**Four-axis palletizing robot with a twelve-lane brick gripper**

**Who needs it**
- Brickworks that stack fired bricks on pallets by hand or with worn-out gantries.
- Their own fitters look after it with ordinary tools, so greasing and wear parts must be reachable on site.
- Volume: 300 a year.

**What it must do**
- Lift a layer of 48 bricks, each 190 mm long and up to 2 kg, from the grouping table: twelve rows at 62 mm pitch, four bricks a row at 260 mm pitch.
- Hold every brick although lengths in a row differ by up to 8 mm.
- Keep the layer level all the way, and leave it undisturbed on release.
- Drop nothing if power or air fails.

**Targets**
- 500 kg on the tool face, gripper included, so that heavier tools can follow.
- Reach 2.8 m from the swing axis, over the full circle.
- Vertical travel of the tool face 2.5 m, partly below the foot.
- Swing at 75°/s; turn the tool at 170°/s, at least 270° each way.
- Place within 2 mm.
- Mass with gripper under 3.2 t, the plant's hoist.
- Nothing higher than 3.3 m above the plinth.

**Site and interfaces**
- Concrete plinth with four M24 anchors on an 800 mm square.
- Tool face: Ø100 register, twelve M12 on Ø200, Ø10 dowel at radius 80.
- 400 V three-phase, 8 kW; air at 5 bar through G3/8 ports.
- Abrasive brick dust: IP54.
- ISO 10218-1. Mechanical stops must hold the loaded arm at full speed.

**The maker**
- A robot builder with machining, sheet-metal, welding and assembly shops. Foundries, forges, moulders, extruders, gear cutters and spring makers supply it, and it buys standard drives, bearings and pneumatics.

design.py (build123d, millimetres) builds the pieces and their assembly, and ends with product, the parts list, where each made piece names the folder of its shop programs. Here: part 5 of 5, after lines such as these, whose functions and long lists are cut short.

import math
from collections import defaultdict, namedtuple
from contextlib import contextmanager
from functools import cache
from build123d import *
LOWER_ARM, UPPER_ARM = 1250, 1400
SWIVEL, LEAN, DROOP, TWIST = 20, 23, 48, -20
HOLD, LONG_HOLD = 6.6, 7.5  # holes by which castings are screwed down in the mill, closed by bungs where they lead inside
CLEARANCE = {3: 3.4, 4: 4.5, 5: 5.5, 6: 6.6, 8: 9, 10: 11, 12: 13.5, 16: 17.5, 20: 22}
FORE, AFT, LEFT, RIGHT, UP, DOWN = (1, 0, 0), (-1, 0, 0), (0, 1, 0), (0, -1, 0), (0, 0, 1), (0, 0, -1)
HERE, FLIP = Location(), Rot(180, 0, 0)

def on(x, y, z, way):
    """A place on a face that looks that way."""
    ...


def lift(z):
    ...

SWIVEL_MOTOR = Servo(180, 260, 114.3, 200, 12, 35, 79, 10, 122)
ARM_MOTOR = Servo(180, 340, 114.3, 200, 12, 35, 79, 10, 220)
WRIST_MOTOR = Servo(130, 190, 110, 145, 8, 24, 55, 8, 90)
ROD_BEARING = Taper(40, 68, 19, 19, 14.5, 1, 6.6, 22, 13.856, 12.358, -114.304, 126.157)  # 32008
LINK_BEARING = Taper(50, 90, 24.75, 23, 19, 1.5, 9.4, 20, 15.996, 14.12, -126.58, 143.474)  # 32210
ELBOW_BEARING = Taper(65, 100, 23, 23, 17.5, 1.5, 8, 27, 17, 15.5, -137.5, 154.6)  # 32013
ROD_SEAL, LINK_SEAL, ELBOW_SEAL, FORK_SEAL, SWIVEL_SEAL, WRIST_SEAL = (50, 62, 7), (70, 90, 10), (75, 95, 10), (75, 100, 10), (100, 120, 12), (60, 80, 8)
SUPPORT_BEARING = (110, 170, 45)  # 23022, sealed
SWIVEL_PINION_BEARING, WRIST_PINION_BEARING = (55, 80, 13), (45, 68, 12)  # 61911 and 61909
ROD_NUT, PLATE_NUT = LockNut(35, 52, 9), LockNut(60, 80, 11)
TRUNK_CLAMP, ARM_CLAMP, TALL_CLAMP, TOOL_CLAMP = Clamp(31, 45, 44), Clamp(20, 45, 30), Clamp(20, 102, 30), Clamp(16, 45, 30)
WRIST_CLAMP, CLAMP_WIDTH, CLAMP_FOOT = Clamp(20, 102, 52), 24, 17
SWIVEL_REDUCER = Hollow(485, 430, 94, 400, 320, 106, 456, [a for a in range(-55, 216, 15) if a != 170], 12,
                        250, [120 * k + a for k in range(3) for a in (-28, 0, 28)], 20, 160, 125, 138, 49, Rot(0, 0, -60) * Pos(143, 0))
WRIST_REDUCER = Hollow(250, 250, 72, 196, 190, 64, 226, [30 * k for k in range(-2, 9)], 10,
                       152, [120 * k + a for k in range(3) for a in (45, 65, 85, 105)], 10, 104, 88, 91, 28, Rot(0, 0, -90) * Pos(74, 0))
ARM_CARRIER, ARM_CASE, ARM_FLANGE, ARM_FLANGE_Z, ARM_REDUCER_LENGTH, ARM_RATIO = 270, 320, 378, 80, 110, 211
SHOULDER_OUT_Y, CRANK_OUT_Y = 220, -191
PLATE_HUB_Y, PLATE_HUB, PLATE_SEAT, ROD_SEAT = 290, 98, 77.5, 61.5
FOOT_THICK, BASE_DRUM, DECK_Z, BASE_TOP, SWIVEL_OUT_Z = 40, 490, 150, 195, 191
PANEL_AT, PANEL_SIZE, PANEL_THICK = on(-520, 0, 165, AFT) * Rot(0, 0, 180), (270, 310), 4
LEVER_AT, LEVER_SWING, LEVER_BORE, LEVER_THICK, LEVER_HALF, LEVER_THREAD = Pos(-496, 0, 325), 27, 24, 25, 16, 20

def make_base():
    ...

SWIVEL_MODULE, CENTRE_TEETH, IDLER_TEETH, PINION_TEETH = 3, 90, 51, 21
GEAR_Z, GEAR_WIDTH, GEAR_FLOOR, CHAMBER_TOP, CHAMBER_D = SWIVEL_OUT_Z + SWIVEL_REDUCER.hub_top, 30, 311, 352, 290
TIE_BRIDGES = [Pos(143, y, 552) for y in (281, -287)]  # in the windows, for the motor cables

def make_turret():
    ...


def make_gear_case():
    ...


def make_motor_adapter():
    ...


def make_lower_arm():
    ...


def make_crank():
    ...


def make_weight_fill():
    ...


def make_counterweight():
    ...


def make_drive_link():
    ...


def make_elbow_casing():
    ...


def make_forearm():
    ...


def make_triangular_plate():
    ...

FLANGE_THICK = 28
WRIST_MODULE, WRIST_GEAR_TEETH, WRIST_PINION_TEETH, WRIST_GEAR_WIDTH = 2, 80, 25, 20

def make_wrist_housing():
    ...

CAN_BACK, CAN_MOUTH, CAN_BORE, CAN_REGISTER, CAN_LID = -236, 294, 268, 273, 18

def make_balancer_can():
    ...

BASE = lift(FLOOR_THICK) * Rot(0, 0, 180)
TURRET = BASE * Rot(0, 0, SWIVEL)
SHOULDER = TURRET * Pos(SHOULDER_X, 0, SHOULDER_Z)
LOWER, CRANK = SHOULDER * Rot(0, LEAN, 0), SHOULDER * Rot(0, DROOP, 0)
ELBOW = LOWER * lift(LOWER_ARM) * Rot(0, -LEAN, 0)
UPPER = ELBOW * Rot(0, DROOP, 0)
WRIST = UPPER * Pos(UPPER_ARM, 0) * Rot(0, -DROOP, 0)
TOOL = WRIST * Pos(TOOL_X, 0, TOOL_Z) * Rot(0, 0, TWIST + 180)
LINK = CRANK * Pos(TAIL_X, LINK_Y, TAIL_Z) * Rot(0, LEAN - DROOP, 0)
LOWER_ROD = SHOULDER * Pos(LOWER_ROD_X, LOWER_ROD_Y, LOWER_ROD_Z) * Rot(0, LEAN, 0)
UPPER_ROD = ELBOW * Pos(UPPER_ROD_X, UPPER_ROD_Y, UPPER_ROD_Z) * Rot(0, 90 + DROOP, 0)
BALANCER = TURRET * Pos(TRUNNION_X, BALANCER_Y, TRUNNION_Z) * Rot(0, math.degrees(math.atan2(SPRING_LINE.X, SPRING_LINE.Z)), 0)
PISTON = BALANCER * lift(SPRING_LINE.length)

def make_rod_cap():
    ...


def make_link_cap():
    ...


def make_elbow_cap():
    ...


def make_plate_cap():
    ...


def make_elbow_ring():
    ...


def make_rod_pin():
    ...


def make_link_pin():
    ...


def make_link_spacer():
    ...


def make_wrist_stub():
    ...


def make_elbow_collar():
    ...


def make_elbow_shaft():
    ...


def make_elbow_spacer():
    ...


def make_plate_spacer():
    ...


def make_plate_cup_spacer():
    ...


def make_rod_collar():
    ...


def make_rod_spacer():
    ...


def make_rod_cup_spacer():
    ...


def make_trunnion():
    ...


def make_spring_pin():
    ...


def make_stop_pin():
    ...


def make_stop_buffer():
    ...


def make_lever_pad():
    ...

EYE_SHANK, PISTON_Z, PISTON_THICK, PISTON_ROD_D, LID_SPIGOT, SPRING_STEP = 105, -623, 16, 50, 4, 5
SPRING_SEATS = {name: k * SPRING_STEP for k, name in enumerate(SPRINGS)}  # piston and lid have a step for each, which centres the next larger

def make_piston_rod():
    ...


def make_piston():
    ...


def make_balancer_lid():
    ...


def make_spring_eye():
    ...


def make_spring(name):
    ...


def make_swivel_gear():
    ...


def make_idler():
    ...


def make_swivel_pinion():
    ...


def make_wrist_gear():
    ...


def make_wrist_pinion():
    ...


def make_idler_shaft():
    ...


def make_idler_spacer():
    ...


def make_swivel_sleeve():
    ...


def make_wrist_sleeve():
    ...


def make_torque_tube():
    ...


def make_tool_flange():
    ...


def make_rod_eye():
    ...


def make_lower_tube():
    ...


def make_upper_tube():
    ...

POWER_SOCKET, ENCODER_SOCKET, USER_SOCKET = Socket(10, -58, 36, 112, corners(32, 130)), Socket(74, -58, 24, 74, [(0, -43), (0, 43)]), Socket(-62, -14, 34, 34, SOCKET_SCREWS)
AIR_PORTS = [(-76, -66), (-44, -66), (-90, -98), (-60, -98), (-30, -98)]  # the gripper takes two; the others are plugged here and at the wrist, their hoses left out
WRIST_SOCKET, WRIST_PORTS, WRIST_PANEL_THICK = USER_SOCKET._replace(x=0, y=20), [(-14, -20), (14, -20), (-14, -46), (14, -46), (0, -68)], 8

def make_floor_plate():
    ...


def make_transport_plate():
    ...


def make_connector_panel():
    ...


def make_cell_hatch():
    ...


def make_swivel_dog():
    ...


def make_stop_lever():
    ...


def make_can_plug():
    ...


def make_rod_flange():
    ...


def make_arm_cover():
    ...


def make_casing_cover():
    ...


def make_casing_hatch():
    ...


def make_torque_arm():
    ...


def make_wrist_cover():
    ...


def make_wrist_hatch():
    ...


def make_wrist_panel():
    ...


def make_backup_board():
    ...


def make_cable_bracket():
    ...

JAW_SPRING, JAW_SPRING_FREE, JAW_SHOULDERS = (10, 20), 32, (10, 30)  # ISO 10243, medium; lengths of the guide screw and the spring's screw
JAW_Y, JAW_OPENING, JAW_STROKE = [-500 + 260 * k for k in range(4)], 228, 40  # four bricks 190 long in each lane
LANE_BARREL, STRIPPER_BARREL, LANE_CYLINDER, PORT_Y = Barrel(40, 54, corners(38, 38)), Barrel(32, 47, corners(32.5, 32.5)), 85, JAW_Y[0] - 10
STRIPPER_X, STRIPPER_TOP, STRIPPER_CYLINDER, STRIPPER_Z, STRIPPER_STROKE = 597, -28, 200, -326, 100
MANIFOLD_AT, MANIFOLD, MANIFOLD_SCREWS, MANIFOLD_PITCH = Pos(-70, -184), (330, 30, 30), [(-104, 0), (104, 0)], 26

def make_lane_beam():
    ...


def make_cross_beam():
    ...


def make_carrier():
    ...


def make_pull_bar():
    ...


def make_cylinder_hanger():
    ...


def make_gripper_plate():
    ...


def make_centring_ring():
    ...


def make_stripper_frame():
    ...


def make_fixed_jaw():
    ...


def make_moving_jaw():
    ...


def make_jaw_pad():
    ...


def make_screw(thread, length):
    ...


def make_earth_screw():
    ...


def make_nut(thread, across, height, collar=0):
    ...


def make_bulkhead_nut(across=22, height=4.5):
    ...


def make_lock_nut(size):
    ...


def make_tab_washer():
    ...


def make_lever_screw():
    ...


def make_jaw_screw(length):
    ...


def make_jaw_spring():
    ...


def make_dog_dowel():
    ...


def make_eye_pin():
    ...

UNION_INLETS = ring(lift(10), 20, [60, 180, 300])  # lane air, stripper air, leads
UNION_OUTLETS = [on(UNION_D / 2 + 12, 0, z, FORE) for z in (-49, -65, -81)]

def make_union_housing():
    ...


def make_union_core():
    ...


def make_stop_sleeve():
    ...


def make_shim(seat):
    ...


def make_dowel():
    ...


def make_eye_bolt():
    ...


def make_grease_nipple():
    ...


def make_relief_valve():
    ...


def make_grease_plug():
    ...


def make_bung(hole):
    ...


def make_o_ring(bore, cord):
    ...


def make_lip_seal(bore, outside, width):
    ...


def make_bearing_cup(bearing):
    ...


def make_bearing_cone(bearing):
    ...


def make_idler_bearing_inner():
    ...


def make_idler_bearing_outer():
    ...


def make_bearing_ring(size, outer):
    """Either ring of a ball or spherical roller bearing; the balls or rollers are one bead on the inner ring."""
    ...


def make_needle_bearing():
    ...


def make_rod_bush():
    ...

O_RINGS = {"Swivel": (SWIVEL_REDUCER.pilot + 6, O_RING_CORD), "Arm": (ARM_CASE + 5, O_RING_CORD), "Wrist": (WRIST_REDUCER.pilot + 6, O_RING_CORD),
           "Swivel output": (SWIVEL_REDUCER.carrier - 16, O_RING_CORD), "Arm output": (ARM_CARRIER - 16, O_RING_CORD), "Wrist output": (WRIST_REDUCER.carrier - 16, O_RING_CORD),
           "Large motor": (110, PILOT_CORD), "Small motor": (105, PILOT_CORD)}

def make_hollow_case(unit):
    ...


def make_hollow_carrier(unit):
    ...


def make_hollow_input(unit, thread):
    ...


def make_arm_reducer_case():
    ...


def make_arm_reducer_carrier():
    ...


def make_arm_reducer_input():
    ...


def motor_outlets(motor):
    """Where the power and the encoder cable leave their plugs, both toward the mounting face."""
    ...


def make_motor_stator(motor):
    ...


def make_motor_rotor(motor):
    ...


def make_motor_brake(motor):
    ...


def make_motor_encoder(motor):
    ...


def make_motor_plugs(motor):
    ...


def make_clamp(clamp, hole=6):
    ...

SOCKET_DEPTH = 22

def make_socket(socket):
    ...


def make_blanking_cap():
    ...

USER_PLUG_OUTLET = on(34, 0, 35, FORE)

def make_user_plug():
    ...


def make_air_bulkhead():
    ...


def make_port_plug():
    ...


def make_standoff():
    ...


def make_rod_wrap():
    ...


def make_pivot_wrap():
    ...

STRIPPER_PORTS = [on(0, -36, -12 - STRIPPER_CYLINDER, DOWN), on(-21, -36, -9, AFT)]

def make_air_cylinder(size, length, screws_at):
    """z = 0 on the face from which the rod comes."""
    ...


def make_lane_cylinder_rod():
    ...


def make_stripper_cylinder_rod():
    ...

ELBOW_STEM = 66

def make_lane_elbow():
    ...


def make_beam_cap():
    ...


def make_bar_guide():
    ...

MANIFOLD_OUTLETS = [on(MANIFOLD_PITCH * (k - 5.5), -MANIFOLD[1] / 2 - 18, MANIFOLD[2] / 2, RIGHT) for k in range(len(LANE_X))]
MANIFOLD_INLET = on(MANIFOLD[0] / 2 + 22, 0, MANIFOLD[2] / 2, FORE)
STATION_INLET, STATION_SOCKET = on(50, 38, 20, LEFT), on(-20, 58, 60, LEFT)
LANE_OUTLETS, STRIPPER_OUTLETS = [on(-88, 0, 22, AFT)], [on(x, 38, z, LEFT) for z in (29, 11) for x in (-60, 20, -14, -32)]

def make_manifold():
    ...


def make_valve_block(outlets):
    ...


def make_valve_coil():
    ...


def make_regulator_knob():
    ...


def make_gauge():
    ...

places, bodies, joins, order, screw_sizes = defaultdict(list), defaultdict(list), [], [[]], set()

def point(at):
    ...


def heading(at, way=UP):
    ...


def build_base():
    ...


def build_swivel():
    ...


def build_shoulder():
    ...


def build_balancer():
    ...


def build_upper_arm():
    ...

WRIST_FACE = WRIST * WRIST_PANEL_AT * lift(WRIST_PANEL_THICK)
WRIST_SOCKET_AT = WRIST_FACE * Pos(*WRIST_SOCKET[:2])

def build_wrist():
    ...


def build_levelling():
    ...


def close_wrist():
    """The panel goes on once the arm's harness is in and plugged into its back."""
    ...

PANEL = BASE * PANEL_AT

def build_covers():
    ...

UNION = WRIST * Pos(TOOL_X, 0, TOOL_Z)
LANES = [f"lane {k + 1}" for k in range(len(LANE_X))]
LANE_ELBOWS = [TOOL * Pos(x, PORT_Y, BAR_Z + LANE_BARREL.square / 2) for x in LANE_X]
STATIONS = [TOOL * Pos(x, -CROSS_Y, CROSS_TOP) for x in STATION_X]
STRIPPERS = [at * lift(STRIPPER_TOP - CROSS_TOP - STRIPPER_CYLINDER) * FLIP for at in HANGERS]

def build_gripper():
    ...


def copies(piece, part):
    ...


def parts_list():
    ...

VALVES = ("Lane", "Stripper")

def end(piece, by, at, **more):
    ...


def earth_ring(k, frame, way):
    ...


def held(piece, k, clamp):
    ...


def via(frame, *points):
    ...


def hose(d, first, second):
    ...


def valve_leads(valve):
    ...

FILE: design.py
def sleeved(*way):
    return {"via": list(way), "cover": "sleeve"}

def main_harness():
    inside = lambda x, y: PANEL * Pos(x, y, PANEL_THICK - SOCKET_DEPTH) * FLIP
    ends = {"power": end("Connector panel-1", "heavy-duty 26", inside(*POWER_SOCKET[:2]), drawn="Power socket-1", amps=35),  # 25 and 26 are its earth terminals
            "user": end("Connector panel-1", "M23 8", inside(*USER_SOCKET[:2]), drawn="User socket-2"),
            "wrist user": end("Wrist panel-1", "M23 8", WRIST_SOCKET_AT * lift(-SOCKET_DEPTH) * FLIP, drawn="User socket-1"),
            "base earth": earth_ring(1, BASE, UP), "lower arm earth": earth_ring(2, LOWER, DOWN), "casing earth": earth_ring(3, UPPER, FORE),
            "forearm earth": earth_ring(4, UPPER, AFT), "panel earth": earth_ring(5, PANEL, AFT)}
    bonds = (("power.25", "panel earth.1", 6), ("panel earth.1", "base earth.1", 6), ("power.26", "lower arm earth.1", 2.5), ("lower arm earth.1", "casing earth.1", 2.5), ("casing earth.1", "forearm earth.1", 2.5))
    cables, wires = [], [["PE", first, second, f"{section} mm2 flex green-yellow"] for first, second, section in bonds]
    motors = (("S", "Swivel", 1, SWIVEL_MOTOR, 2.5, 11), ("L", "Arm", 1, ARM_MOTOR, 6, 18), ("U", "Arm", 2, ARM_MOTOR, 6, 18), ("T", "Wrist", 1, WRIST_MOTOR, 1.5, 5))
    for k, (axis, kind, n, motor, section, amps) in enumerate(motors):
        power, encoder = (places[f"{kind} motor plugs"][n - 1] * at for at in motor_outlets(motor))
        ends[f"{axis} motor"] = end(f"{kind} motor plugs-{n}", "mould", power)
        ends[f"{axis} encoder"] = end(f"{kind} motor plugs-{n}", "mould", encoder)
        ends[f"{axis} board"] = {"board": "Backup board-1", "ref": f"J{k + 2}", "keyed": f"label {axis} and lead length"}
        leads = [*[(f"{axis}_{phase}", section, colour, amps) for phase, colour in zip("UVW", ("brown", "black", "grey"))], ("PE", section, "green-yellow", 0), (f"{axis}_BRAKE", 0.5, "white", 1), (f"{axis}_BRAKE_0V", 0.5, "blue", 1)]
        signals = [("+5V", "red", 0.15), ("GND", "black", 0.15), (f"{axis}_DATA_P", "blue", 0.02), (f"{axis}_DATA_N", "white", 0.02), ("BACKUP", "orange", 0.001), ("GND", "grey", 0.001), ("SHIELD", "screen", 0)]
        wires += [[net, f"power.{6 * k + pin}", f"{axis} motor.{pin}", f"{size} mm2 flex 600 V {colour}", load] for pin, (net, size, colour, load) in enumerate(leads, 1)]
        cables += [{"kind": "6x0.2 screened robot cable", "d": 5.8, "from": f"{axis} board", "to": f"{axis} encoder", "cores": [[net, str(pin), str(pin), *rest] for pin, (net, *rest) in enumerate(signals, 1)]}]
    for k, valve in enumerate(VALVES):
        ends[f"{valve} supply"] = end(f"Air bulkhead-{k + 3}", "fitting", inside(*AIR_PORTS[k]))
        ends[f"{valve} port"] = end(f"Air bulkhead-{k + 1}", "fitting", WRIST_FACE * Pos(*WRIST_PORTS[k], -SOCKET_DEPTH) * FLIP)
        cables += [hose(8, f"{valve} supply", f"{valve} port"),
                   {"kind": "4x0.25 robot cable", "d": 4.6, "from": "user", "to": "wrist user", "cores": [[net, str(pin), str(pin), *rest] for pin, (net, *rest) in enumerate(valve_leads(valve), 4 * k + 1)]}]
    holds = {"base": held("Trunk clamp", 1, TRUNK_CLAMP), "turret": held("Trunk clamp", 2, TRUNK_CLAMP), "shoulder": held("Arm clamp", 1, ARM_CLAMP),
             "lower arm": held("Arm clamp", 2, ARM_CLAMP), "under elbow": held("Arm clamp", 3, ARM_CLAMP), "casing": held("Tall clamp", 1, TALL_CLAMP),
             "forearm": held("Arm clamp", 4, ARM_CLAMP), "wrist": held("Wrist clamp", 1, WRIST_CLAMP)}
    holds |= {f"{axis} window": {"tie": "Turret-1", "at": point(TURRET * at * Pos(10, 0)), "along": heading(TURRET, LEFT)} for axis, at in zip("LU", TIE_BRIDGES)}
    tied = lambda *way: {"via": list(way), "cover": "ties"}
    runs = [
        tied("power", 250, "base"), ["user", 270, "base"], ["Lane supply", 265, "base"], ["Stripper supply", 260, "base"],
        ["power", 115, "panel earth"], ["panel earth", 320, "base earth"], ["lower arm", 140, "lower arm earth"], ["casing", 110, "casing earth"], ["forearm", 120, "forearm earth"],
        *[[f"{axis} board", 290, *via(BASE, (-450, y, 170)), "base"] for axis, y in zip("SLUT", (-45, -15, 15, 45))],
        # 520 mm of the trunk stand on the swivel axis and twist 345 degrees a metre; its single fine-stranded motor leads bear 700, its thin cables 345 and 430
        {"via": ["base", 850, *via(BASE, (-110, 0, 80), (0, 0, 170), (0, 0, 350), (0, 0, 550)), "turret"], "cover": "braid"},
        *[sleeved("turret", length, *via(TURRET, (45, -15, 728), (85, -50, 650), (50, -100, 540), (-30, -160, 500), (-170, -260, 450), (-150, -420, 500)), unit) for unit, length in (("S motor", 1005), ("S encoder", 1080))],
        *[sleeved("turret", 490, *via(TURRET, (45, side * 8, 728), (95, side * 30, 660), (130, side * 110, 575), (150, side * 200, 552)), f"{axis} window") for axis, side in (("L", 1), ("U", -1))],
        sleeved("L window", 380, "L motor"), ["L window", 490, "L encoder"], sleeved("U window", 350, "U motor"), ["U window", 490, "U encoder"],
        tied("turret", 130, "shoulder"),
        {"via": ["shoulder", 930, *via(LOWER, (0, 0, 0), (50, 0, 280)), "lower arm"], "cover": "braid"},
        tied("lower arm", 335, "under elbow"),
        {"via": ["under elbow", 635, *via(LOWER, (-40, 0, LOWER_ARM - 110), (-74, 0, LOWER_ARM)), *via(UPPER, (-20, 0, 85)), "casing"], "cover": "braid"},  # in a loop over the elbow shaft
        tied("casing", 720, "forearm"),
        {"via": ["forearm", 745, *via(WRIST, (0, 0, 0)), "wrist"], "cover": "braid"},
        sleeved("wrist", 290, *via(WRIST, (250, -24, -22), (325, -45, -20)), "T motor"), ["wrist", 275, *via(WRIST, (250, -26, -5), (320, -40, 25)), "T encoder"],
        *[["wrist", length, *via(WRIST, (235, 20, -55), (295, 55, -78), (325, 85, -30)), unit] for unit, length in (("Lane port", 360), ("Stripper port", 360), ("wrist user", 385))],
    ]
    return {"name": "Main", "after": "Pivot wrap-1", "ends": ends, "holds": holds, "runs": runs, "cables": cables, "wires": wires}


def wrist_loop():
    """From the wrist panel in a loop and down the torque tube to the rotary union's core; none of it turns."""
    core = "Rotary union core-1"  # its hoses are pushed in on the bench, before the tube goes over them
    ends = {"plug": end("User socket-1", "M23 8", WRIST_SOCKET_AT * USER_PLUG_OUTLET, drawn="User plug-1", fitted_in_place=True),
            "rings": end(core, "lead", UNION * UNION_INLETS[2], pitch=1.5)}
    cables, wires = [], []
    for k, valve in enumerate(VALVES):
        ends[f"{valve} port"] = end(f"Air bulkhead-{k + 1}", "fitting", WRIST_FACE * Pos(*WRIST_PORTS[k], 16))
        ends[f"{valve} inlet"] = end(core, "fitting", UNION * UNION_INLETS[k], after=core)
        cables += [hose(8, f"{valve} port", f"{valve} inlet")]
        wires += [[net, f"plug.{pin}", f"rings.{pin}", f"AWG24 flex {colour}", amps] for pin, (net, colour, amps) in enumerate(valve_leads(valve), 4 * k + 1)]
    holds = {"loop": {"at": point(WRIST * Pos(165, 22, 115)), "along": heading(WRIST, (0.28, 0, 0.96))}, "cover": held("Tool clamp", 1, TOOL_CLAMP), "tube": {"at": point(UNION * lift(150)), "along": heading(UNION, DOWN)}}
    runs = [
        sleeved("plug", 80, "loop"), *[[f"{valve} port", length, *via(WRIST, (140, 50, 40)), "loop"] for valve, length in zip(VALVES, (175, 165))],
        {"via": ["loop", 225, *via(WRIST, (215, 5, 185)), "cover", 255, "tube"], "cover": "white spiral"},
        *[["tube", 145, unit] for unit in ("Lane inlet", "Stripper inlet", "rings")],
    ]
    return {"name": "Wrist loop", "after": "@gripper plate", "ends": ends, "holds": holds, "runs": runs, "cables": cables, "wires": wires}


def gripper_harness():
    """From the rotary union's housing to the two valve units; all of it turns with the gripper."""
    ends = {"brushes": end("Rotary union housing-1", "lead", TOOL * UNION_OUTLETS[2], pitch=1.5)}
    cables, wires = [], []
    for k, (valve, at) in enumerate(zip(VALVES, STATIONS)):
        ends[f"{valve} outlet"] = end("Rotary union housing-1", "fitting", TOOL * UNION_OUTLETS[k], after="@gripper plate")
        ends[f"{valve} air"] = end(f"{valve} valve-1", "fitting", at * STATION_INLET)
        ends[f"{valve} coil"] = end(f"Valve coil-{k + 1}", "M12 4", at * STATION_SOCKET, keyed="lead length")
        cables += [hose(8, f"{valve} outlet", f"{valve} air")]
        wires += [[net, f"brushes.{4 * k + pin}", f"{valve} coil.{pin}", f"AWG24 flex {colour}", amps] for pin, (net, colour, amps) in enumerate(valve_leads(valve), 1)]
    runs = [
        *[[f"{valve} outlet", 113, "tool"] for valve in VALVES], sleeved("brushes", 115, "tool"),
        ["tool", 445, *via(TOOL, (320, -10, -75)), "Lane air"], sleeved("tool", 370, *via(TOOL, (320, -10, -75)), "Lane coil"),
        ["tool", 925, *(across := via(TOOL, (250, -60, -85), (160, -120, -100), (-280, -60, -90))), "Stripper air"], sleeved("tool", 955, *across, "Stripper coil"),
    ]
    return {"name": "Gripper", "after": "@gripper", "ends": ends, "holds": {"tool": held("Tool clamp", 2, TOOL_CLAMP)}, "runs": runs, "cables": cables, "wires": wires}


def encoder_link():
    nets = [("VIN", "red", 0.6), ("GND", "black", 0.6), *[(f"{axis}_DATA_{pole}", colour, 0.02) for axis in "SLUT" for pole, colour in (("P", "blue"), ("N", "white"))], ("SHIELD", "screen", 0)]
    socket = PANEL * Pos(*ENCODER_SOCKET[:2], PANEL_THICK - SOCKET_DEPTH) * FLIP
    return {"name": "Encoder link", "after": "Backup board-1",
            "ends": {"socket": end("Connector panel-1", "heavy-duty 24", socket, drawn="Encoder socket-1", amps=10, keyed="a smaller shell"), "board": {"board": "Backup board-1", "ref": "J1"}},
            "runs": [["socket", 225, "board"]],
            "cables": [{"kind": "10x0.14 screened twisted pair cable", "d": 6, "from": "socket", "to": "board", "cores": [[net, str(pin), str(pin), *rest] for pin, (net, *rest) in enumerate(nets, 1)]}]}


def air_lines():
    def line(name, d, source, user, length, *points):
        return {"name": name, "ends": {"from": end(source[0], "fitting", source[1]), "to": end(user[0], "fitting", user[1])},
                "runs": [["from", length, *via(TOOL, *points), "to"]], "cables": [hose(d, "from", "to")]}

    ways = [[350, (-520, -140, 0), (-590, -170, 50)], [1500, (-400, -100, -95), (480, -100, -95), (560, -170, 50)], [1640, (-400, 60, -95), (480, 180, -95), (560, 260, 50)], [610, (-470, 60, -90), (-560, 170, 50)],
            [420, (-470, -130, -110), (-450, -220, -200)], [1140, (-380, -130, -95), (400, -130, -95), (490, -200, -200)], [1440, (-390, 60, -90), (-280, 190, -92), (400, 195, -95), (480, 270, -200)], [560, (-440, 0, -110), (-470, 170, -200)]]
    ports = [(f"Stripper cylinder-{k}", cylinder * port) for port in STRIPPER_PORTS for k, cylinder in enumerate(STRIPPERS, 1)]
    return [line("Manifold feed", 8, ("Lane valve-1", STATIONS[0] * LANE_OUTLETS[0]), ("Manifold-1", TOOL * MANIFOLD_AT * MANIFOLD_INLET), 240),
            *[line(f"Lane hose {k}", 6, ("Manifold-1", TOOL * MANIFOLD_AT * outlet), (f"Lane elbow-{k}", elbow * on(0, 22, ELBOW_STEM, LEFT)), length)
              for k, (outlet, elbow, length) in enumerate(zip(MANIFOLD_OUTLETS, LANE_ELBOWS, [360] * 8 + [390, 410, 440, 470]), 1)],
            *[line(f"Stripper hose {k}", 6, ("Stripper valve-1", STATIONS[1] * outlet), port, *way) for k, (outlet, port, way) in enumerate(zip(STRIPPER_OUTLETS, ports, ways), 1)]]


def hinge(name, parent, child, at, way=LEFT, **more):
    return {"name": name, "type": "hinge", "on": parent, "moves": child, "at": point(at), "axis": heading(at, way), **more}


def slide(name, parent, child, at, way, low, high):
    return {"name": name, "type": "slide", "on": parent, "moves": child, "at": point(at), "axis": heading(at, way), "range": [low, high]}


def loop(first, second, at):
    return {"between": [first, second], "at": point(at), "axis": heading(at, LEFT)}


if __name__ == "__main__":
    for build in (build_base, build_swivel, build_shoulder, build_balancer, build_upper_arm, build_wrist, build_levelling, close_wrist, build_gripper, build_covers):
        build()
    assembly = Compound(children=[
        *copies("Floor plate", make_floor_plate()),  # Floor plate
        *copies("Base", make_base()),  # Base
        *copies("Bung", make_bung(HOLD)),  # Bung
        *copies("Swivel sleeve", make_swivel_sleeve()),  # Swivel sleeve
        *copies("Swivel output O-ring", make_o_ring(*O_RINGS["Swivel output"])),  # Swivel output O-ring
        *copies("Swivel reducer carrier", make_hollow_carrier(SWIVEL_REDUCER)),  # Swivel reducer carrier
        *copies("Swivel reducer case", make_hollow_case(SWIVEL_REDUCER)),  # Swivel reducer case
        *copies("Swivel reducer input", make_hollow_input(SWIVEL_REDUCER, 8)),  # Swivel reducer input
        *copies("Trunk clamp", make_clamp(TRUNK_CLAMP)),  # Trunk clamp
        *copies("Transport plate", make_transport_plate()),  # Transport plate
        *copies("Stop pin", make_stop_pin()),  # Stop pin
        *copies("Stop sleeve", make_stop_sleeve()),  # Stop sleeve
        *copies("Stop buffer", make_stop_buffer()),  # Stop buffer
        *copies("Lever pad", make_lever_pad()),  # Lever pad
        *copies("Stop lever", make_stop_lever()),  # Stop lever
        *copies("Lever screw", make_lever_screw()),  # Lever screw
        *copies("Swivel gear", make_swivel_gear()),  # Swivel gear
        *copies("Swivel O-ring", make_o_ring(*O_RINGS["Swivel"])),  # Swivel O-ring
        *copies("Turret", make_turret()),  # Turret
        *copies("Swivel seal", make_lip_seal(*SWIVEL_SEAL)),  # Swivel seal
        *copies("Idler shaft", make_idler_shaft()),  # Idler shaft
        *copies("Idler", make_idler()),  # Idler
        *copies("Idler bearing outer", make_idler_bearing_outer()),  # Idler bearing outer
        *copies("Idler bearing inner", make_idler_bearing_inner()),  # Idler bearing inner
        *copies("Idler spacer", make_idler_spacer()),  # Idler spacer
        *copies("Dowel", make_dowel()),  # Dowel
        *copies("Gear case", make_gear_case()),  # Gear case
        *copies("Large motor O-ring", make_o_ring(*O_RINGS["Large motor"])),  # Large motor O-ring
        *copies("Swivel motor stator", make_motor_stator(SWIVEL_MOTOR)),  # Swivel motor stator
        *copies("Swivel motor brake", make_motor_brake(SWIVEL_MOTOR)),  # Swivel motor brake
        *copies("Swivel motor encoder", make_motor_encoder(SWIVEL_MOTOR)),  # Swivel motor encoder
        *copies("Swivel motor plugs", make_motor_plugs(SWIVEL_MOTOR)),  # Swivel motor plugs
        *copies("Swivel motor rotor", make_motor_rotor(SWIVEL_MOTOR)),  # Swivel motor rotor
        *copies("Swivel pinion", make_swivel_pinion()),  # Swivel pinion
        *copies("Swivel pinion bearing inner", make_bearing_ring(SWIVEL_PINION_BEARING, outer=False)),  # Swivel pinion bearing inner
        *copies("Swivel pinion bearing outer", make_bearing_ring(SWIVEL_PINION_BEARING, outer=True)),  # Swivel pinion bearing outer
        *copies("Grease nipple", make_grease_nipple()),  # Grease nipple
        *copies("Grease plug", make_grease_plug()),  # Grease plug
        *copies("Relief valve", make_relief_valve()),  # Relief valve
        *copies("Cable bracket", make_cable_bracket()),  # Cable bracket
        *copies("Arm clamp", make_clamp(ARM_CLAMP)),  # Arm clamp
        *copies("Swivel dog", make_swivel_dog()),  # Swivel dog
        *copies("Dog dowel", make_dog_dowel()),  # Dog dowel
        *copies("Nut M16", make_nut(16, 24, 14.8)),  # Nut M16
        *copies("Eye bolt", make_eye_bolt()),  # Eye bolt
        *copies("Lower arm", make_lower_arm()),  # Lower arm
        *copies("Spring eye", make_spring_eye()),  # Spring eye
        *copies("Needle bearing", make_needle_bearing()),  # Needle bearing
        *copies("Spring pin", make_spring_pin()),  # Spring pin
        *copies("Crank", make_crank()),  # Crank
        *copies("Counterweight", make_counterweight()),  # Counterweight
        *copies("Weight fill", make_weight_fill()),  # Weight fill
        *copies("Weight bung", make_bung(LONG_HOLD)),  # Weight bung
        *copies("Support bearing inner", make_bearing_ring(SUPPORT_BEARING, outer=False)),  # Support bearing inner
        *copies("Support bearing outer", make_bearing_ring(SUPPORT_BEARING, outer=True)),  # Support bearing outer
        *copies("Arm output O-ring", make_o_ring(*O_RINGS["Arm output"])),  # Arm output O-ring
        *copies("Arm reducer case", make_arm_reducer_case()),  # Arm reducer case
        *copies("Arm reducer carrier", make_arm_reducer_carrier()),  # Arm reducer carrier
        *copies("Arm O-ring", make_o_ring(*O_RINGS["Arm"])),  # Arm O-ring
        *copies("Motor adapter", make_motor_adapter()),  # Motor adapter
        *copies("Arm motor stator", make_motor_stator(ARM_MOTOR)),  # Arm motor stator
        *copies("Arm motor brake", make_motor_brake(ARM_MOTOR)),  # Arm motor brake
        *copies("Arm motor encoder", make_motor_encoder(ARM_MOTOR)),  # Arm motor encoder
        *copies("Arm motor plugs", make_motor_plugs(ARM_MOTOR)),  # Arm motor plugs
        *copies("Arm motor rotor", make_motor_rotor(ARM_MOTOR)),  # Arm motor rotor
        *copies("Arm reducer input", make_arm_reducer_input()),  # Arm reducer input
        *copies("Balancer can", make_balancer_can()),  # Balancer can
        *copies("Piston rod", make_piston_rod()),  # Piston rod
        *copies("Piston", make_piston()),  # Piston
        *copies("Eye pin", make_eye_pin()),  # Eye pin
        *copies("Outer spring", make_spring("Outer spring")),  # Outer spring
        *copies("Inner spring", make_spring("Inner spring")),  # Inner spring
        *copies("Core spring", make_spring("Core spring")),  # Core spring
        *copies("Centre spring", make_spring("Centre spring")),  # Centre spring
        *copies("Balancer lid", make_balancer_lid()),  # Balancer lid
        *copies("Rod bush", make_rod_bush()),  # Rod bush
        *copies("Trunnion", make_trunnion()),  # Trunnion
        *copies("Can plug", make_can_plug()),  # Can plug
        *copies("Elbow casing", make_elbow_casing()),  # Elbow casing
        *copies("Forearm", make_forearm()),  # Forearm
        *copies("Elbow shaft", make_elbow_shaft()),  # Elbow shaft
        *copies("Elbow seal", make_lip_seal(*ELBOW_SEAL)),  # Elbow seal
        *copies("Fork seal", make_lip_seal(*FORK_SEAL)),  # Fork seal
        *copies("Elbow bearing cup", make_bearing_cup(ELBOW_BEARING)),  # Elbow bearing cup
        *copies("Elbow bearing cone", make_bearing_cone(ELBOW_BEARING)),  # Elbow bearing cone
        *copies("Elbow shim", make_shim(ELBOW_BEARING.outside)),  # Elbow shim
        *copies("Elbow ring", make_elbow_ring()),  # Elbow ring
        *copies("Elbow collar", make_elbow_collar()),  # Elbow collar
        *copies("Elbow cap", make_elbow_cap()),  # Elbow cap
        *copies("Drive link", make_drive_link()),  # Drive link
        *copies("Link pin", make_link_pin()),  # Link pin
        *copies("Link spacer", make_link_spacer()),  # Link spacer
        *copies("Link seal", make_lip_seal(*LINK_SEAL)),  # Link seal
        *copies("Link bearing cup", make_bearing_cup(LINK_BEARING)),  # Link bearing cup
        *copies("Link bearing cone", make_bearing_cone(LINK_BEARING)),  # Link bearing cone
        *copies("Link shim", make_shim(LINK_BEARING.outside)),  # Link shim
        *copies("Link cap", make_link_cap()),  # Link cap
        *copies("Wrist housing", make_wrist_housing()),  # Wrist housing
        *copies("Wrist seal", make_lip_seal(*WRIST_SEAL)),  # Wrist seal
        *copies("Wrist reducer case", make_hollow_case(WRIST_REDUCER)),  # Wrist reducer case
        *copies("Wrist reducer carrier", make_hollow_carrier(WRIST_REDUCER)),  # Wrist reducer carrier
        *copies("Wrist reducer input", make_hollow_input(WRIST_REDUCER, 6)),  # Wrist reducer input
        *copies("Wrist gear", make_wrist_gear()),  # Wrist gear
        *copies("Wrist O-ring", make_o_ring(*O_RINGS["Wrist"])),  # Wrist O-ring
        *copies("Tool flange", make_tool_flange()),  # Tool flange
        *copies("Wrist sleeve", make_wrist_sleeve()),  # Wrist sleeve
        *copies("Wrist output O-ring", make_o_ring(*O_RINGS["Wrist output"])),  # Wrist output O-ring
        *copies("Wrist cover", make_wrist_cover()),  # Wrist cover
        *copies("Wrist hatch", make_wrist_hatch()),  # Wrist hatch
        *copies("Wrist panel", make_wrist_panel()),  # Wrist panel
        *copies("Port plug", make_port_plug()),  # Port plug
        *copies("Blanking cap", make_blanking_cap()),  # Blanking cap
        *copies("Rotary union housing", make_union_housing()),  # Rotary union housing
        *copies("Rotary union core", make_union_core()),  # Rotary union core
        *copies("Torque tube", make_torque_tube()),  # Torque tube
        *copies("Torque arm", make_torque_arm()),  # Torque arm
        *copies("User plug", make_user_plug()),  # User plug
        *copies("Wrist clamp", make_clamp(WRIST_CLAMP, CLEARANCE[6])),  # Wrist clamp
        *copies("Small motor O-ring", make_o_ring(*O_RINGS["Small motor"])),  # Small motor O-ring
        *copies("Wrist motor stator", make_motor_stator(WRIST_MOTOR)),  # Wrist motor stator
        *copies("Wrist motor brake", make_motor_brake(WRIST_MOTOR)),  # Wrist motor brake
        *copies("Wrist motor encoder", make_motor_encoder(WRIST_MOTOR)),  # Wrist motor encoder
        *copies("Wrist motor plugs", make_motor_plugs(WRIST_MOTOR)),  # Wrist motor plugs
        *copies("Wrist motor rotor", make_motor_rotor(WRIST_MOTOR)),  # Wrist motor rotor
        *copies("Wrist pinion", make_wrist_pinion()),  # Wrist pinion
        *copies("Wrist pinion bearing inner", make_bearing_ring(WRIST_PINION_BEARING, outer=False)),  # Wrist pinion bearing inner
        *copies("Wrist pinion bearing outer", make_bearing_ring(WRIST_PINION_BEARING, outer=True)),  # Wrist pinion bearing outer
        *copies("Wrist stub", make_wrist_stub()),  # Wrist stub
        *copies("Elbow spacer", make_elbow_spacer()),  # Elbow spacer
        *copies("Triangular plate", make_triangular_plate()),  # Triangular plate
        *copies("Plate spacer", make_plate_spacer()),  # Plate spacer
        *copies("Plate cup spacer", make_plate_cup_spacer()),  # Plate cup spacer
        *copies("Plate nut", make_lock_nut(PLATE_NUT)),  # Plate nut
        *copies("Tab washer", make_tab_washer()),  # Tab washer
        *copies("Plate cap", make_plate_cap()),  # Plate cap
        *copies("Lower tube", make_lower_tube()),  # Lower tube
        *copies("Rod eye", make_rod_eye()),  # Rod eye
        *copies("Rod wrap", make_rod_wrap()),  # Rod wrap
        *copies("Rod pin", make_rod_pin()),  # Rod pin
        *copies("Rod seal", make_lip_seal(*ROD_SEAL)),  # Rod seal
        *copies("Rod bearing cup", make_bearing_cup(ROD_BEARING)),  # Rod bearing cup
        *copies("Rod bearing cone", make_bearing_cone(ROD_BEARING)),  # Rod bearing cone
        *copies("Lock nut", make_lock_nut(ROD_NUT)),  # Lock nut
        *copies("Rod collar", make_rod_collar()),  # Rod collar
        *copies("Rod spacer", make_rod_spacer()),  # Rod spacer
        *copies("Rod cup spacer", make_rod_cup_spacer()),  # Rod cup spacer
        *copies("Rod cap", make_rod_cap()),  # Rod cap
        *copies("Upper tube", make_upper_tube()),  # Upper tube
        *copies("Rod flange", make_rod_flange()),  # Rod flange
        *copies("Nut M12", make_nut(12, 18, 10.8, 3.6)),  # Nut M12
        *copies("Pivot wrap", make_pivot_wrap()),  # Pivot wrap
        *copies("Gripper plate", make_gripper_plate()),  # Gripper plate
        *copies("Centring ring", make_centring_ring()),  # Centring ring
        *copies("Tool clamp", make_clamp(TOOL_CLAMP)),  # Tool clamp
        *copies("Manifold", make_manifold()),  # Manifold
        *copies("Carrier", make_carrier()),  # Carrier
        *copies("Cross beam", make_cross_beam()),  # Cross beam
        *copies("Lane beam", make_lane_beam()),  # Lane beam
        *copies("Beam cap", make_beam_cap()),  # Beam cap
        *copies("Fixed jaw", make_fixed_jaw()),  # Fixed jaw
        *copies("Lane cylinder", make_air_cylinder(LANE_BARREL, LANE_CYLINDER, 0)),  # Lane cylinder
        *copies("Lane cylinder rod", make_lane_cylinder_rod()),  # Lane cylinder rod
        *copies("Bar guide", make_bar_guide()),  # Bar guide
        *copies("Pull bar", make_pull_bar()),  # Pull bar
        *copies("Moving jaw", make_moving_jaw()),  # Moving jaw
        *copies("Jaw guide screw", make_jaw_screw(JAW_SHOULDERS[0])),  # Jaw guide screw
        *copies("Jaw spring", make_jaw_spring()),  # Jaw spring
        *copies("Jaw spring screw", make_jaw_screw(JAW_SHOULDERS[1])),  # Jaw spring screw
        *copies("Jaw pad", make_jaw_pad()),  # Jaw pad
        *copies("Lane elbow", make_lane_elbow()),  # Lane elbow
        *copies("Cylinder hanger", make_cylinder_hanger()),  # Cylinder hanger
        *copies("Stripper cylinder", make_air_cylinder(STRIPPER_BARREL, STRIPPER_CYLINDER, -STRIPPER_CYLINDER)),  # Stripper cylinder
        *copies("Stripper cylinder rod", make_stripper_cylinder_rod()),  # Stripper cylinder rod
        *copies("Stripper frame", make_stripper_frame()),  # Stripper frame
        *copies("Lane valve", make_valve_block(LANE_OUTLETS)),  # Lane valve
        *copies("Valve coil", make_valve_coil()),  # Valve coil
        *copies("Regulator knob", make_regulator_knob()),  # Regulator knob
        *copies("Gauge", make_gauge()),  # Gauge
        *copies("Stripper valve", make_valve_block(STRIPPER_OUTLETS)),  # Stripper valve
        *copies("Arm cover", make_arm_cover()),  # Arm cover
        *copies("Casing cover", make_casing_cover()),  # Casing cover
        *copies("Casing hatch", make_casing_hatch()),  # Casing hatch
        *copies("Tall clamp", make_clamp(TALL_CLAMP)),  # Tall clamp
        *copies("Connector panel", make_connector_panel()),  # Connector panel
        *copies("Power socket", make_socket(POWER_SOCKET)),  # Power socket
        *copies("Encoder socket", make_socket(ENCODER_SOCKET)),  # Encoder socket
        *copies("User socket", make_socket(USER_SOCKET)),  # User socket
        *copies("Air bulkhead", make_air_bulkhead()),  # Air bulkhead
        *copies("Bulkhead nut", make_bulkhead_nut()),  # Bulkhead nut
        *copies("Standoff", make_standoff()),  # Standoff
        *copies("Backup board", make_backup_board()),  # Backup board
        *copies("Earth screw", make_earth_screw()),  # Earth screw
        *copies("Cell hatch", make_cell_hatch()),  # Cell hatch
        *copies("Screw M3x6", make_screw(3, 6)),  # Screw M3x6
        *copies("Screw M4x8", make_screw(4, 8)),  # Screw M4x8
        *copies("Screw M4x10", make_screw(4, 10)),  # Screw M4x10
        *copies("Screw M6x12", make_screw(6, 12)),  # Screw M6x12
        *copies("Screw M6x16", make_screw(6, 16)),  # Screw M6x16
        *copies("Screw M6x20", make_screw(6, 20)),  # Screw M6x20
        *copies("Screw M6x25", make_screw(6, 25)),  # Screw M6x25
        *copies("Screw M6x30", make_screw(6, 30)),  # Screw M6x30
        *copies("Screw M6x35", make_screw(6, 35)),  # Screw M6x35
        *copies("Screw M6x45", make_screw(6, 45)),  # Screw M6x45
        *copies("Screw M6x50", make_screw(6, 50)),  # Screw M6x50
        *copies("Screw M8x16", make_screw(8, 16)),  # Screw M8x16
        *copies("Screw M8x20", make_screw(8, 20)),  # Screw M8x20
        *copies("Screw M8x25", make_screw(8, 25)),  # Screw M8x25
        *copies("Screw M8x35", make_screw(8, 35)),  # Screw M8x35
        *copies("Screw M8x50", make_screw(8, 50)),  # Screw M8x50
        *copies("Screw M8x55", make_screw(8, 55)),  # Screw M8x55
        *copies("Screw M8x60", make_screw(8, 60)),  # Screw M8x60
        *copies("Screw M8x70", make_screw(8, 70)),  # Screw M8x70
        *copies("Screw M10x35", make_screw(10, 35)),  # Screw M10x35
        *copies("Screw M10x70", make_screw(10, 70)),  # Screw M10x70
        *copies("Screw M12x35", make_screw(12, 35)),  # Screw M12x35
        *copies("Screw M12x40", make_screw(12, 40)),  # Screw M12x40
        *copies("Screw M12x45", make_screw(12, 45)),  # Screw M12x45
        *copies("Screw M12x55", make_screw(12, 55)),  # Screw M12x55
        *copies("Screw M12x70", make_screw(12, 70)),  # Screw M12x70
        *copies("Screw M16x45", make_screw(16, 45)),  # Screw M16x45
        *copies("Screw M16x80", make_screw(16, 80)),  # Screw M16x80
        *copies("Screw M16x100", make_screw(16, 100)),  # Screw M16x100
        *copies("Screw M20x60", make_screw(20, 60)),  # Screw M20x60
        *copies("Screw M20x70", make_screw(20, 70)),  # Screw M20x70
    ])

    product = {
        "name": "Four-axis brick palletizing robot, 500 kg",
        "yearly": 300,
        "pieces": parts_list(),
        "bodies": bodies,
        "joins": joins,
        # dog and gear case are bolted to the bare turret, their dowel holes are reamed through both pieces, and the three stay a set
        "tolerances": {"together": [["Turret", "Swivel dog"], ["Turret", "Gear case"]]},

        "joints": [
            hinge("swivel", "base", "turret", TURRET * lift(SWIVEL_OUT_Z), UP, range=[-180 - SWIVEL, 180 - SWIVEL]),
            hinge("shoulder", "turret", "lower arm", SHOULDER * Pos(0, SHOULDER_OUT_Y), range=[-45 - LEAN, 90 - LEAN], after={"elbow": 18 - DROOP}),
            hinge("elbow", "turret", "crank", SHOULDER * Pos(0, CRANK_OUT_Y), range=[-15.5 - DROOP, 120 - DROOP], after={"shoulder": 57 - LEAN}),
            hinge("elbow pivot", "lower arm", "upper arm", ELBOW),
            hinge("wrist pivot", "upper arm", "wrist", WRIST),
            hinge("flange", "wrist", "tool", TOOL * lift(FLANGE_THICK), UP, range=[-360 - TWIST, 360 - TWIST]),
            hinge("link pivot", "crank", "drive link", LINK),
            hinge("plate pivot", "upper arm", "triangular plate", ELBOW * Pos(0, PLATE_HUB_Y - PLATE_HUB / 2)),
            hinge("lower rod pivot", "turret", "lower rod", LOWER_ROD),
            hinge("upper rod pivot", "triangular plate", "upper rod", UPPER_ROD),
            hinge("trunnion", "turret", "balancer", BALANCER),
            slide("spring stroke", "balancer", "piston", BALANCER * lift(CAN_MOUTH), UP, -12, 168),
            hinge("stop lever", "base", "stop lever", BASE * LEVER_AT, UP, range=[-LEVER_SWING, LEVER_SWING]),
            hinge("swivel input", "turret", "swivel input", TURRET * lift(GEAR_Z), UP),
            hinge("idler", "turret", "idler", places["Idler"][0], UP),
            hinge("swivel rotor", "turret", "swivel rotor", places["Swivel motor rotor"][0], UP),
            hinge("shoulder rotor", "turret", "shoulder rotor", places["Arm motor rotor"][0], UP),
            hinge("elbow rotor", "turret", "elbow rotor", places["Arm motor rotor"][1], DOWN),
            hinge("wrist input", "wrist", "wrist input", places["Wrist gear"][0], UP),
            hinge("wrist rotor", "wrist", "wrist rotor", places["Wrist motor rotor"][0], UP),
            *[slide(lane, "tool", lane, at, DOWN, 0, JAW_STROKE) for lane, at in zip(LANES, places["Lane cylinder"])],
            slide("stripper", "tool", "stripper", STRIPPERS[0], UP, 0, STRIPPER_STROKE),
        ],
        "followers": [{"joint": "stop lever", "between": ["Stop lever-1", "Swivel dog-1"], "pushed": True}],
        "stops": [{"joint": "stop lever", "at": side * LEVER_SWING, "between": ["Stop lever-1", f"Lever pad-{k}"]} for k, side in ((1, 1), (2, -1))],
        "loops": [
            loop("drive link", "upper arm", LINK * lift(LOWER_ARM)),
            loop("lower rod", "triangular plate", LOWER_ROD * lift(LOWER_ARM)),
            loop("upper rod", "wrist", UPPER_ROD * lift(UPPER_ARM)),
            loop("piston", "lower arm", PISTON),
        ],
        "couples": [
            {"follows": "swivel input", "drive": "swivel", "ratio": SWIVEL_REDUCER.ratio, "between": ["Swivel reducer input-1", "Swivel reducer carrier-1"], "unit": True},
            {"follows": "idler", "drive": "swivel input", "ratio": -CENTRE_TEETH / IDLER_TEETH, "between": ["Idler-1", "Swivel gear-1"]},
            {"follows": "swivel rotor", "drive": "idler", "ratio": -IDLER_TEETH / PINION_TEETH, "between": ["Swivel pinion-1", "Idler-1"]},
            {"follows": "shoulder rotor", "drive": "shoulder", "ratio": ARM_RATIO, "between": ["Arm reducer input-1", "Arm reducer carrier-1"], "unit": True},
            {"follows": "elbow rotor", "drive": "elbow", "ratio": ARM_RATIO, "between": ["Arm reducer input-2", "Arm reducer carrier-2"], "unit": True},
            {"follows": "wrist input", "drive": "flange", "ratio": -WRIST_REDUCER.ratio, "between": ["Wrist reducer input-1", "Wrist reducer carrier-1"], "unit": True},
            {"follows": "wrist rotor", "drive": "wrist input", "ratio": -WRIST_GEAR_TEETH / WRIST_PINION_TEETH, "between": ["Wrist pinion-1", "Wrist gear-1"]},
        ],
        "springs": [{"copy": f"{name}-1", "from": ["piston", point(PISTON * lift(PISTON_Z + seat))], "to": ["balancer", point(BALANCER * lift(CAN_MOUTH - LID_SPIGOT - seat))]} for name, seat in SPRING_SEATS.items()],
        "drives": [  # motor torque x ratio x 0.8; with 500 kg, gripper included, the shoulder holds at most 6,650 N m beyond the balancer's share, the elbow 5,750
            {"joint": "swivel", "by": ["Swivel motor stator-1", "Swivel motor rotor-1"], "rated": 3900, "peak": 9800, "speed": 85, "brake": True},
            {"joint": "shoulder", "by": ["Arm motor stator-1", "Arm motor rotor-1"], "rated": 7590, "peak": 17500, "speed": 85, "brake": True},
            {"joint": "elbow", "by": ["Arm motor stator-2", "Arm motor rotor-2"], "rated": 7590, "peak": 17500, "speed": 85, "brake": True},
            {"joint": "flange", "by": ["Wrist motor stator-1", "Wrist motor rotor-1"], "rated": 680, "peak": 1700, "speed": 195, "brake": True},
            # cylinders: rated at 5 bar, peak at 6; the lanes' less their return springs
            *[{"joint": lane, "by": [f"Lane cylinder-{k}", f"Lane cylinder rod-{k}"], "rated": 530, "peak": 640, "speed": 100} for k, lane in enumerate(LANES, 1)],
            {"joint": "stripper", "by": ["Stripper cylinder-1", "Stripper cylinder rod-1"], "rated": 1350, "peak": 1600, "speed": 200},
        ],
        "tools": [{"on": "Tool flange-1", "at": point(TOOL), "payload_kg": 500}],
        "harnesses": [main_harness(), wrist_loop(), gripper_harness(), encoder_link(), *air_lines()],
        "order": order[0],
        "show": [
            {"move": dict.fromkeys(LANES, 31), "seconds": 0.4},
            {"move": {"shoulder": -12, "elbow": -38}, "seconds": 1},
            {"move": {"swivel": 70, "flange": 20, "shoulder": 18, "elbow": -48}, "seconds": 1.4},
            {"move": {"shoulder": 34, "elbow": -28}, "seconds": 0.9},
            {"move": {**dict.fromkeys(LANES, 0), "stripper": 30}, "seconds": 0.3},
            {"move": {"shoulder": 32, "elbow": -29.5, "stripper": 100}, "seconds": 0.4},
            {"move": {"shoulder": 10, "elbow": -45, "stripper": 0}, "seconds": 0.8},
            {"move": {"swivel": 0, "flange": 0, "shoulder": 0, "elbow": 0}, "seconds": 1.5},
        ],
        "stands": False,
        "mounted": ["Floor plate-1"],
        "spec": {
            "grams": 2300000 + 160000 + 170000,
            "volts": 400,
            "watts": 8000,
            "mates": [["Tool flange-1", "PCD 200"], ["Connector panel-1", "G3/8"]],
            "loads": [{"on": "Tool flange-1", "newtons": 4900, "way": DOWN, "at": point(TOOL)}],
        },
    }
